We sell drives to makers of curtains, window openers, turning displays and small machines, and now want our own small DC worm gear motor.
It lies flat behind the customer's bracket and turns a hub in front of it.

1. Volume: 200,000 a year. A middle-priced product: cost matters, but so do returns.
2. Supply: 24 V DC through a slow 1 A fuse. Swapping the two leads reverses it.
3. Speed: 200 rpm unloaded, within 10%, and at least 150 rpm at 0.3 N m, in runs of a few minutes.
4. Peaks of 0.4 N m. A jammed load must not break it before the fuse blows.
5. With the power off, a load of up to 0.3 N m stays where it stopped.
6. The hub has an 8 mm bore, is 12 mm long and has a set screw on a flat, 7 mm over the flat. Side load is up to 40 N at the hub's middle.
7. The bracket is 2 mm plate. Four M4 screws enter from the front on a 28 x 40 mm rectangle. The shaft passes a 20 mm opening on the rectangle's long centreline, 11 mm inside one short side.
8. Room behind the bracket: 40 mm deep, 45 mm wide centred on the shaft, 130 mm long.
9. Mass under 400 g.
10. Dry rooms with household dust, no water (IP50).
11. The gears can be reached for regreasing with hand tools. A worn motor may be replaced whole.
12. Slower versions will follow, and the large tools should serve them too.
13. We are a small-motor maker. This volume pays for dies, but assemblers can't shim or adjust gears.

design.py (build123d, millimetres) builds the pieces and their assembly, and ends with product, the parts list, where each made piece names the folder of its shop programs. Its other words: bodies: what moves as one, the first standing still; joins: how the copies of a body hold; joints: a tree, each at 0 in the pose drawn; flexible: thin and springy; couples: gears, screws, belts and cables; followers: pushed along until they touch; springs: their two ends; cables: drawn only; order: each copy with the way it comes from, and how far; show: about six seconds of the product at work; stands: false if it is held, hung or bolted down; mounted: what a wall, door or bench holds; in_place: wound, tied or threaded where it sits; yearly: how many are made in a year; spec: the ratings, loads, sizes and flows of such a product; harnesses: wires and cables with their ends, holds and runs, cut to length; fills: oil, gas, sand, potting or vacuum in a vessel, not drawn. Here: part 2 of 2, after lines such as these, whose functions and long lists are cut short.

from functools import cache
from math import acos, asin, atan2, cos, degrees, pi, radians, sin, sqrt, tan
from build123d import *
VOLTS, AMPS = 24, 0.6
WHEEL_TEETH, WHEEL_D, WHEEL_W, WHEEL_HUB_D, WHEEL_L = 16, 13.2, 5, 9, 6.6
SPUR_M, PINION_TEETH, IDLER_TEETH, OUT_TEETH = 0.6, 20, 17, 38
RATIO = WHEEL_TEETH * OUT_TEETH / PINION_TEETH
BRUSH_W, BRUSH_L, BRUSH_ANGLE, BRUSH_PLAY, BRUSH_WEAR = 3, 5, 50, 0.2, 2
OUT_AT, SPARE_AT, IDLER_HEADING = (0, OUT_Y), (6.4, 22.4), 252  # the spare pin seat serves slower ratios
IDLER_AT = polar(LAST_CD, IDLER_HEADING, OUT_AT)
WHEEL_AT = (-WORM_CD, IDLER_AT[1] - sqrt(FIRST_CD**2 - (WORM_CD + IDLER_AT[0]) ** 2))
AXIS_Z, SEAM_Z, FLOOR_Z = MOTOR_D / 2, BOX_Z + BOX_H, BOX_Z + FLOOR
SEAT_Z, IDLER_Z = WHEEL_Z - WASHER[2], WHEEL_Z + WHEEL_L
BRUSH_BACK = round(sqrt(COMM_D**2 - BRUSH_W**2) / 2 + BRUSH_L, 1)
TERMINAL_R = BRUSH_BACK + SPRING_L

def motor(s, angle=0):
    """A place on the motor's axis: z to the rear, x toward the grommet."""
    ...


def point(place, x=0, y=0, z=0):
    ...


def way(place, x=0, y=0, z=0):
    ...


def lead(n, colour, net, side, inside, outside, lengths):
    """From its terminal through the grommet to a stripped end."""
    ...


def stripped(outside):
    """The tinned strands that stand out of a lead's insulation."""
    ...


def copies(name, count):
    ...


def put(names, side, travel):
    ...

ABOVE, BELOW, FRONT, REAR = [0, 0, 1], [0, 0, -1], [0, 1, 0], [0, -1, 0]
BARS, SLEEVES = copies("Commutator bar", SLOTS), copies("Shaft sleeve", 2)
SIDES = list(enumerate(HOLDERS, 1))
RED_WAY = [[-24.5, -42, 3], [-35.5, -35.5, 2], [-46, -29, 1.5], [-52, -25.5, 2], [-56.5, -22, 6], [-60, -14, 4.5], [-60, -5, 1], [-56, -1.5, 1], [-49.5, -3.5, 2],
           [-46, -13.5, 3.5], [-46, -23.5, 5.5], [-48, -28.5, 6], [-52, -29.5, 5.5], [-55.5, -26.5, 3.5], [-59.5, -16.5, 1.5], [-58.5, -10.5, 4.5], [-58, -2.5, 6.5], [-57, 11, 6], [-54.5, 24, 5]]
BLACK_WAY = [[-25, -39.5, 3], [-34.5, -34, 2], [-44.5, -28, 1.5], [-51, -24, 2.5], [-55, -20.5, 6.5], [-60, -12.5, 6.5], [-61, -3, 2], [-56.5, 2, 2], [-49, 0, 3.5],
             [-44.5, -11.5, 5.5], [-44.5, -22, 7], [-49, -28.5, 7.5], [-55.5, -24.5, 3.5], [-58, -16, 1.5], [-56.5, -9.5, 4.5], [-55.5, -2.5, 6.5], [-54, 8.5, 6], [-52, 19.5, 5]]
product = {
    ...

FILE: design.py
    "joins": [
        ["Output gear-1", "Output shaft-1", "press"],
        *[[ring, "Output shaft-1", "press"] for ring in copies("Output bearing inner", 2)],
        ["Worm wheel-1", "Wheel pinion-1", "press"],
        ["Motor bearing outer-1", "Front cap-1", "press"],
        ["Motor bearing inner-1", "Rotor shaft-1", "press"],
        ["Rear bush-1", "Rear cap-1", "press"],  # the bush comes 0.02 over the size drawn
        ["Rear cap-1", "Brush card-1", "stake"],
        # The eight screws hold by their threads; their glue is a thread locker that lets go under a driver
        *[[screw, "Housing-1", "glue"] for screw in copies("Cover screw", 4)],
        *[[screw, "Front cap-1", "glue"] for screw in copies("Motor screw", 2)],
        *[[screw, "Rear cap-1", "glue"] for screw in copies("Tie screw", 2)],
        *[[magnet, "Motor tube-1", "glue"] for magnet in copies("Magnet", 2)],
        *[[hub, "Rotor shaft-1", "press"] for hub in ("Worm-1", "Rotor spacer-1", "Rotor core-1")],
        ["Commutator hub-1", "Rotor shaft-1", "glue"],  # heat-cured epoxy: a press fit would split the phenolic
        *[["Winding-1", under, "glue"] for under in ("Rotor core-1", *SLEEVES)],  # wound on and varnished
        *[["Commutator hub-1", bar, "overmould"] for bar in BARS],
        *[["Winding-1", bar, "weld"] for bar in BARS],  # an electrode closes each hook on the wire and fuses it
        *[[f"Terminal-{n}", "Brush card-1", "press"] for n, _ in SIDES],
        *[[f"Brush pigtail-{n}", f"Terminal-{n}", "solder"] for n, _ in SIDES],
    ],
    "joints": [
        {"name": "rotor", "type": "hinge", "on": "frame", "moves": "rotor", "at": point(motor(0)), "axis": FRONT},
        {"name": "wheel", "type": "hinge", "on": "frame", "moves": "wheel", "at": [*WHEEL_AT, AXIS_Z], "axis": ABOVE},
        {"name": "idler", "type": "hinge", "on": "frame", "moves": "idler", "at": [*IDLER_AT, IDLER_Z], "axis": ABOVE},
        {"name": "output", "type": "hinge", "on": "frame", "moves": "output", "at": [*OUT_AT, SEAM_Z], "axis": ABOVE},
        # A brush is pushed back for assembly, and moves inward only as it wears
        *[{"name": f"brush {n}", "type": "slide", "on": "frame", "moves": f"brush {n}", "at": point(place, z=BRUSH_BACK), "axis": way(place, z=1), "range": [-BRUSH_WEAR, 0.8]}
          for n, place in SIDES],
    ],
    "couples": [
        {"follows": "wheel", "drive": "rotor", "ratio": -1 / WHEEL_TEETH, "between": ["Worm wheel-1", "Worm-1"]},
        {"follows": "idler", "drive": "wheel", "ratio": -PINION_TEETH / IDLER_TEETH, "between": ["Idler gear-1", "Wheel pinion-1"]},
        {"follows": "output", "drive": "idler", "ratio": -IDLER_TEETH / OUT_TEETH, "between": ["Output gear-1", "Idler gear-1"]},
    ],
    "followers": [{"joint": f"brush {n}", "between": [f"Brush-{n}", *BARS], "toward": -1} for n, _ in SIDES],
    "springs": [{"copy": f"Brush spring-{n}", "from": ["frame", point(place, z=TERMINAL_R)], "to": [f"brush {n}", point(place, z=BRUSH_BACK)]} for n, place in SIDES],
    "harnesses": [lead(1, "red", "M+", 1, [(9.6, 33), (9.7, 15)], RED_WAY, (12, 174)),
                  lead(2, "black", "M-", -1, [(8.6, -105), (8.1, -75), (8.1, -50), (8.6, -22)], BLACK_WAY, (24, 175))],
    "cables": [stripped(RED_WAY), stripped(BLACK_WAY)],
    "order": [
        {"put": ["Rotor shaft-1"]},
        put(["Rotor core-1"], FRONT, 60),  # to the fixture's stop
        put(SLEEVES[:1], FRONT, 35),
        put(["Rotor spacer-1"], FRONT, 30),
        put(SLEEVES[1:], REAR, 25),
        # The bars are laid in the mould and the hub is moulded round them, not pushed in
        {"group": "commutator", "steps": [{"put": BARS[:1]}, *[put([bar], REAR, 12) for bar in BARS[1:]], put(["Commutator hub-1"], REAR, 12)]},
        put(["@commutator"], REAR, 20),
        {"put": ["Winding-1"], "in_place": "wound"},  # then fused and varnished; the track is skimmed on the journals, and the rotor balanced to G6.3 with putty on both ends
        {"group": "rear end", "steps": [
            {"put": ["Rear cap-1"]},
            put(["Rear bush-1"], FRONT, 12),
            put(["Brush card-1"], FRONT, 12),
            *[put([f"Brush-{n}", f"Brush pigtail-{n}"], way(place, z=1), 15) for n, place in SIDES],
            *[put([f"Brush spring-{n}"], way(place, z=1), 10) for n, place in SIDES],
            put(copies("Terminal", 2), FRONT, 10),
            put(["Grommet-1"], FRONT, 15)]},
        put(["@rear end"], REAR, 20),  # a fork holds the brushes back, and is drawn out sideways
        {"group": "stator", "steps": [{"put": ["Motor tube-1"]}, put(copies("Magnet", 2), FRONT, 45)]},  # a mandrel keyed to the notch holds them while the glue sets; magnetised last
        put(["@stator"], FRONT, 80),
        {"group": "front end", "steps": [{"put": ["Front cap-1"]}, put(["Motor bearing outer-1", "Motor bearing inner-1"], FRONT, 12)]},
        put(["@front end"], FRONT, 30),
        put(copies("Tie screw", 2), FRONT, 60),
        put(["Worm-1"], FRONT, 20),
        put(["Housing-1"], FRONT, 25),
        {"put": copies("Motor screw", 2), "path": [[0, 10, 0], [0, 0, 25]]},
        put(["Thrust washer-1"], ABOVE, 25),
        {"group": "wheel", "steps": [{"put": ["Worm wheel-1"]}, put(["Wheel pinion-1"], ABOVE, 10)]},
        {"put": ["@wheel"], "path": [[-1.75, 0, 0], [0, 0, 25]]},
        put(["Wheel pin-1", "Gear pin-1"], ABOVE, 30),
        put(["Gear spacer-1"], ABOVE, 25),
        put(["Idler gear-1"], ABOVE, 20),
        put(["Thrust washer-2", "Thrust washer-3"], ABOVE, 15),
        {"group": "output", "steps": [
            {"put": ["Output shaft-1"]},
            put(["Output gear-1"], ABOVE, 30),
            put(["Output bearing outer-1", "Output bearing inner-1"], BELOW, 10),
            put(["Output bearing outer-2", "Output bearing inner-2"], ABOVE, 25)]},
        put(["@output"], ABOVE, 35),
        put(["Cover-1"], ABOVE, 30),
        put(copies("Cover screw", 4), ABOVE, 12),
    ],
    "show": [{"move": {"rotor": 360 * RATIO}, "seconds": 3, "steady": True}, {"move": {"rotor": 0}, "seconds": 3, "steady": True}],
    "fills": [{"in": "Housing-1", "of": "grease", "litres": 0.003}],
    "stands": False,
    "mounted": ["Cover-1"],
    "spec": {
        "volts": VOLTS, "watts": VOLTS * AMPS, "ip": 50, "grams": 350, "size": [118, 40, 51.5],
        "mates": [["Cover-1", "M4"], ["Output shaft-1", "D-shaft 8 x 7"]],
        "work": [{"drive": "rotor", "by": "motor", "out": "output", "travel": 360 / RATIO, "newtons": 330, "rated": 20.4}],  # 38.5 N mm an ampere, less 0.07 A of idle current
        "loads": [{"joint": "output", "newton_metres": 0.49},
                  {"joint": "output", "newton_metres": 2.6},  # a short stall at 4.3 A; the supply needs a slow 1 A fuse or a current limit
                  {"on": "Output shaft-1", "newtons": 50, "way": [1, 0, 0], "at": [*OUT_AT, 45]}],
    },
}
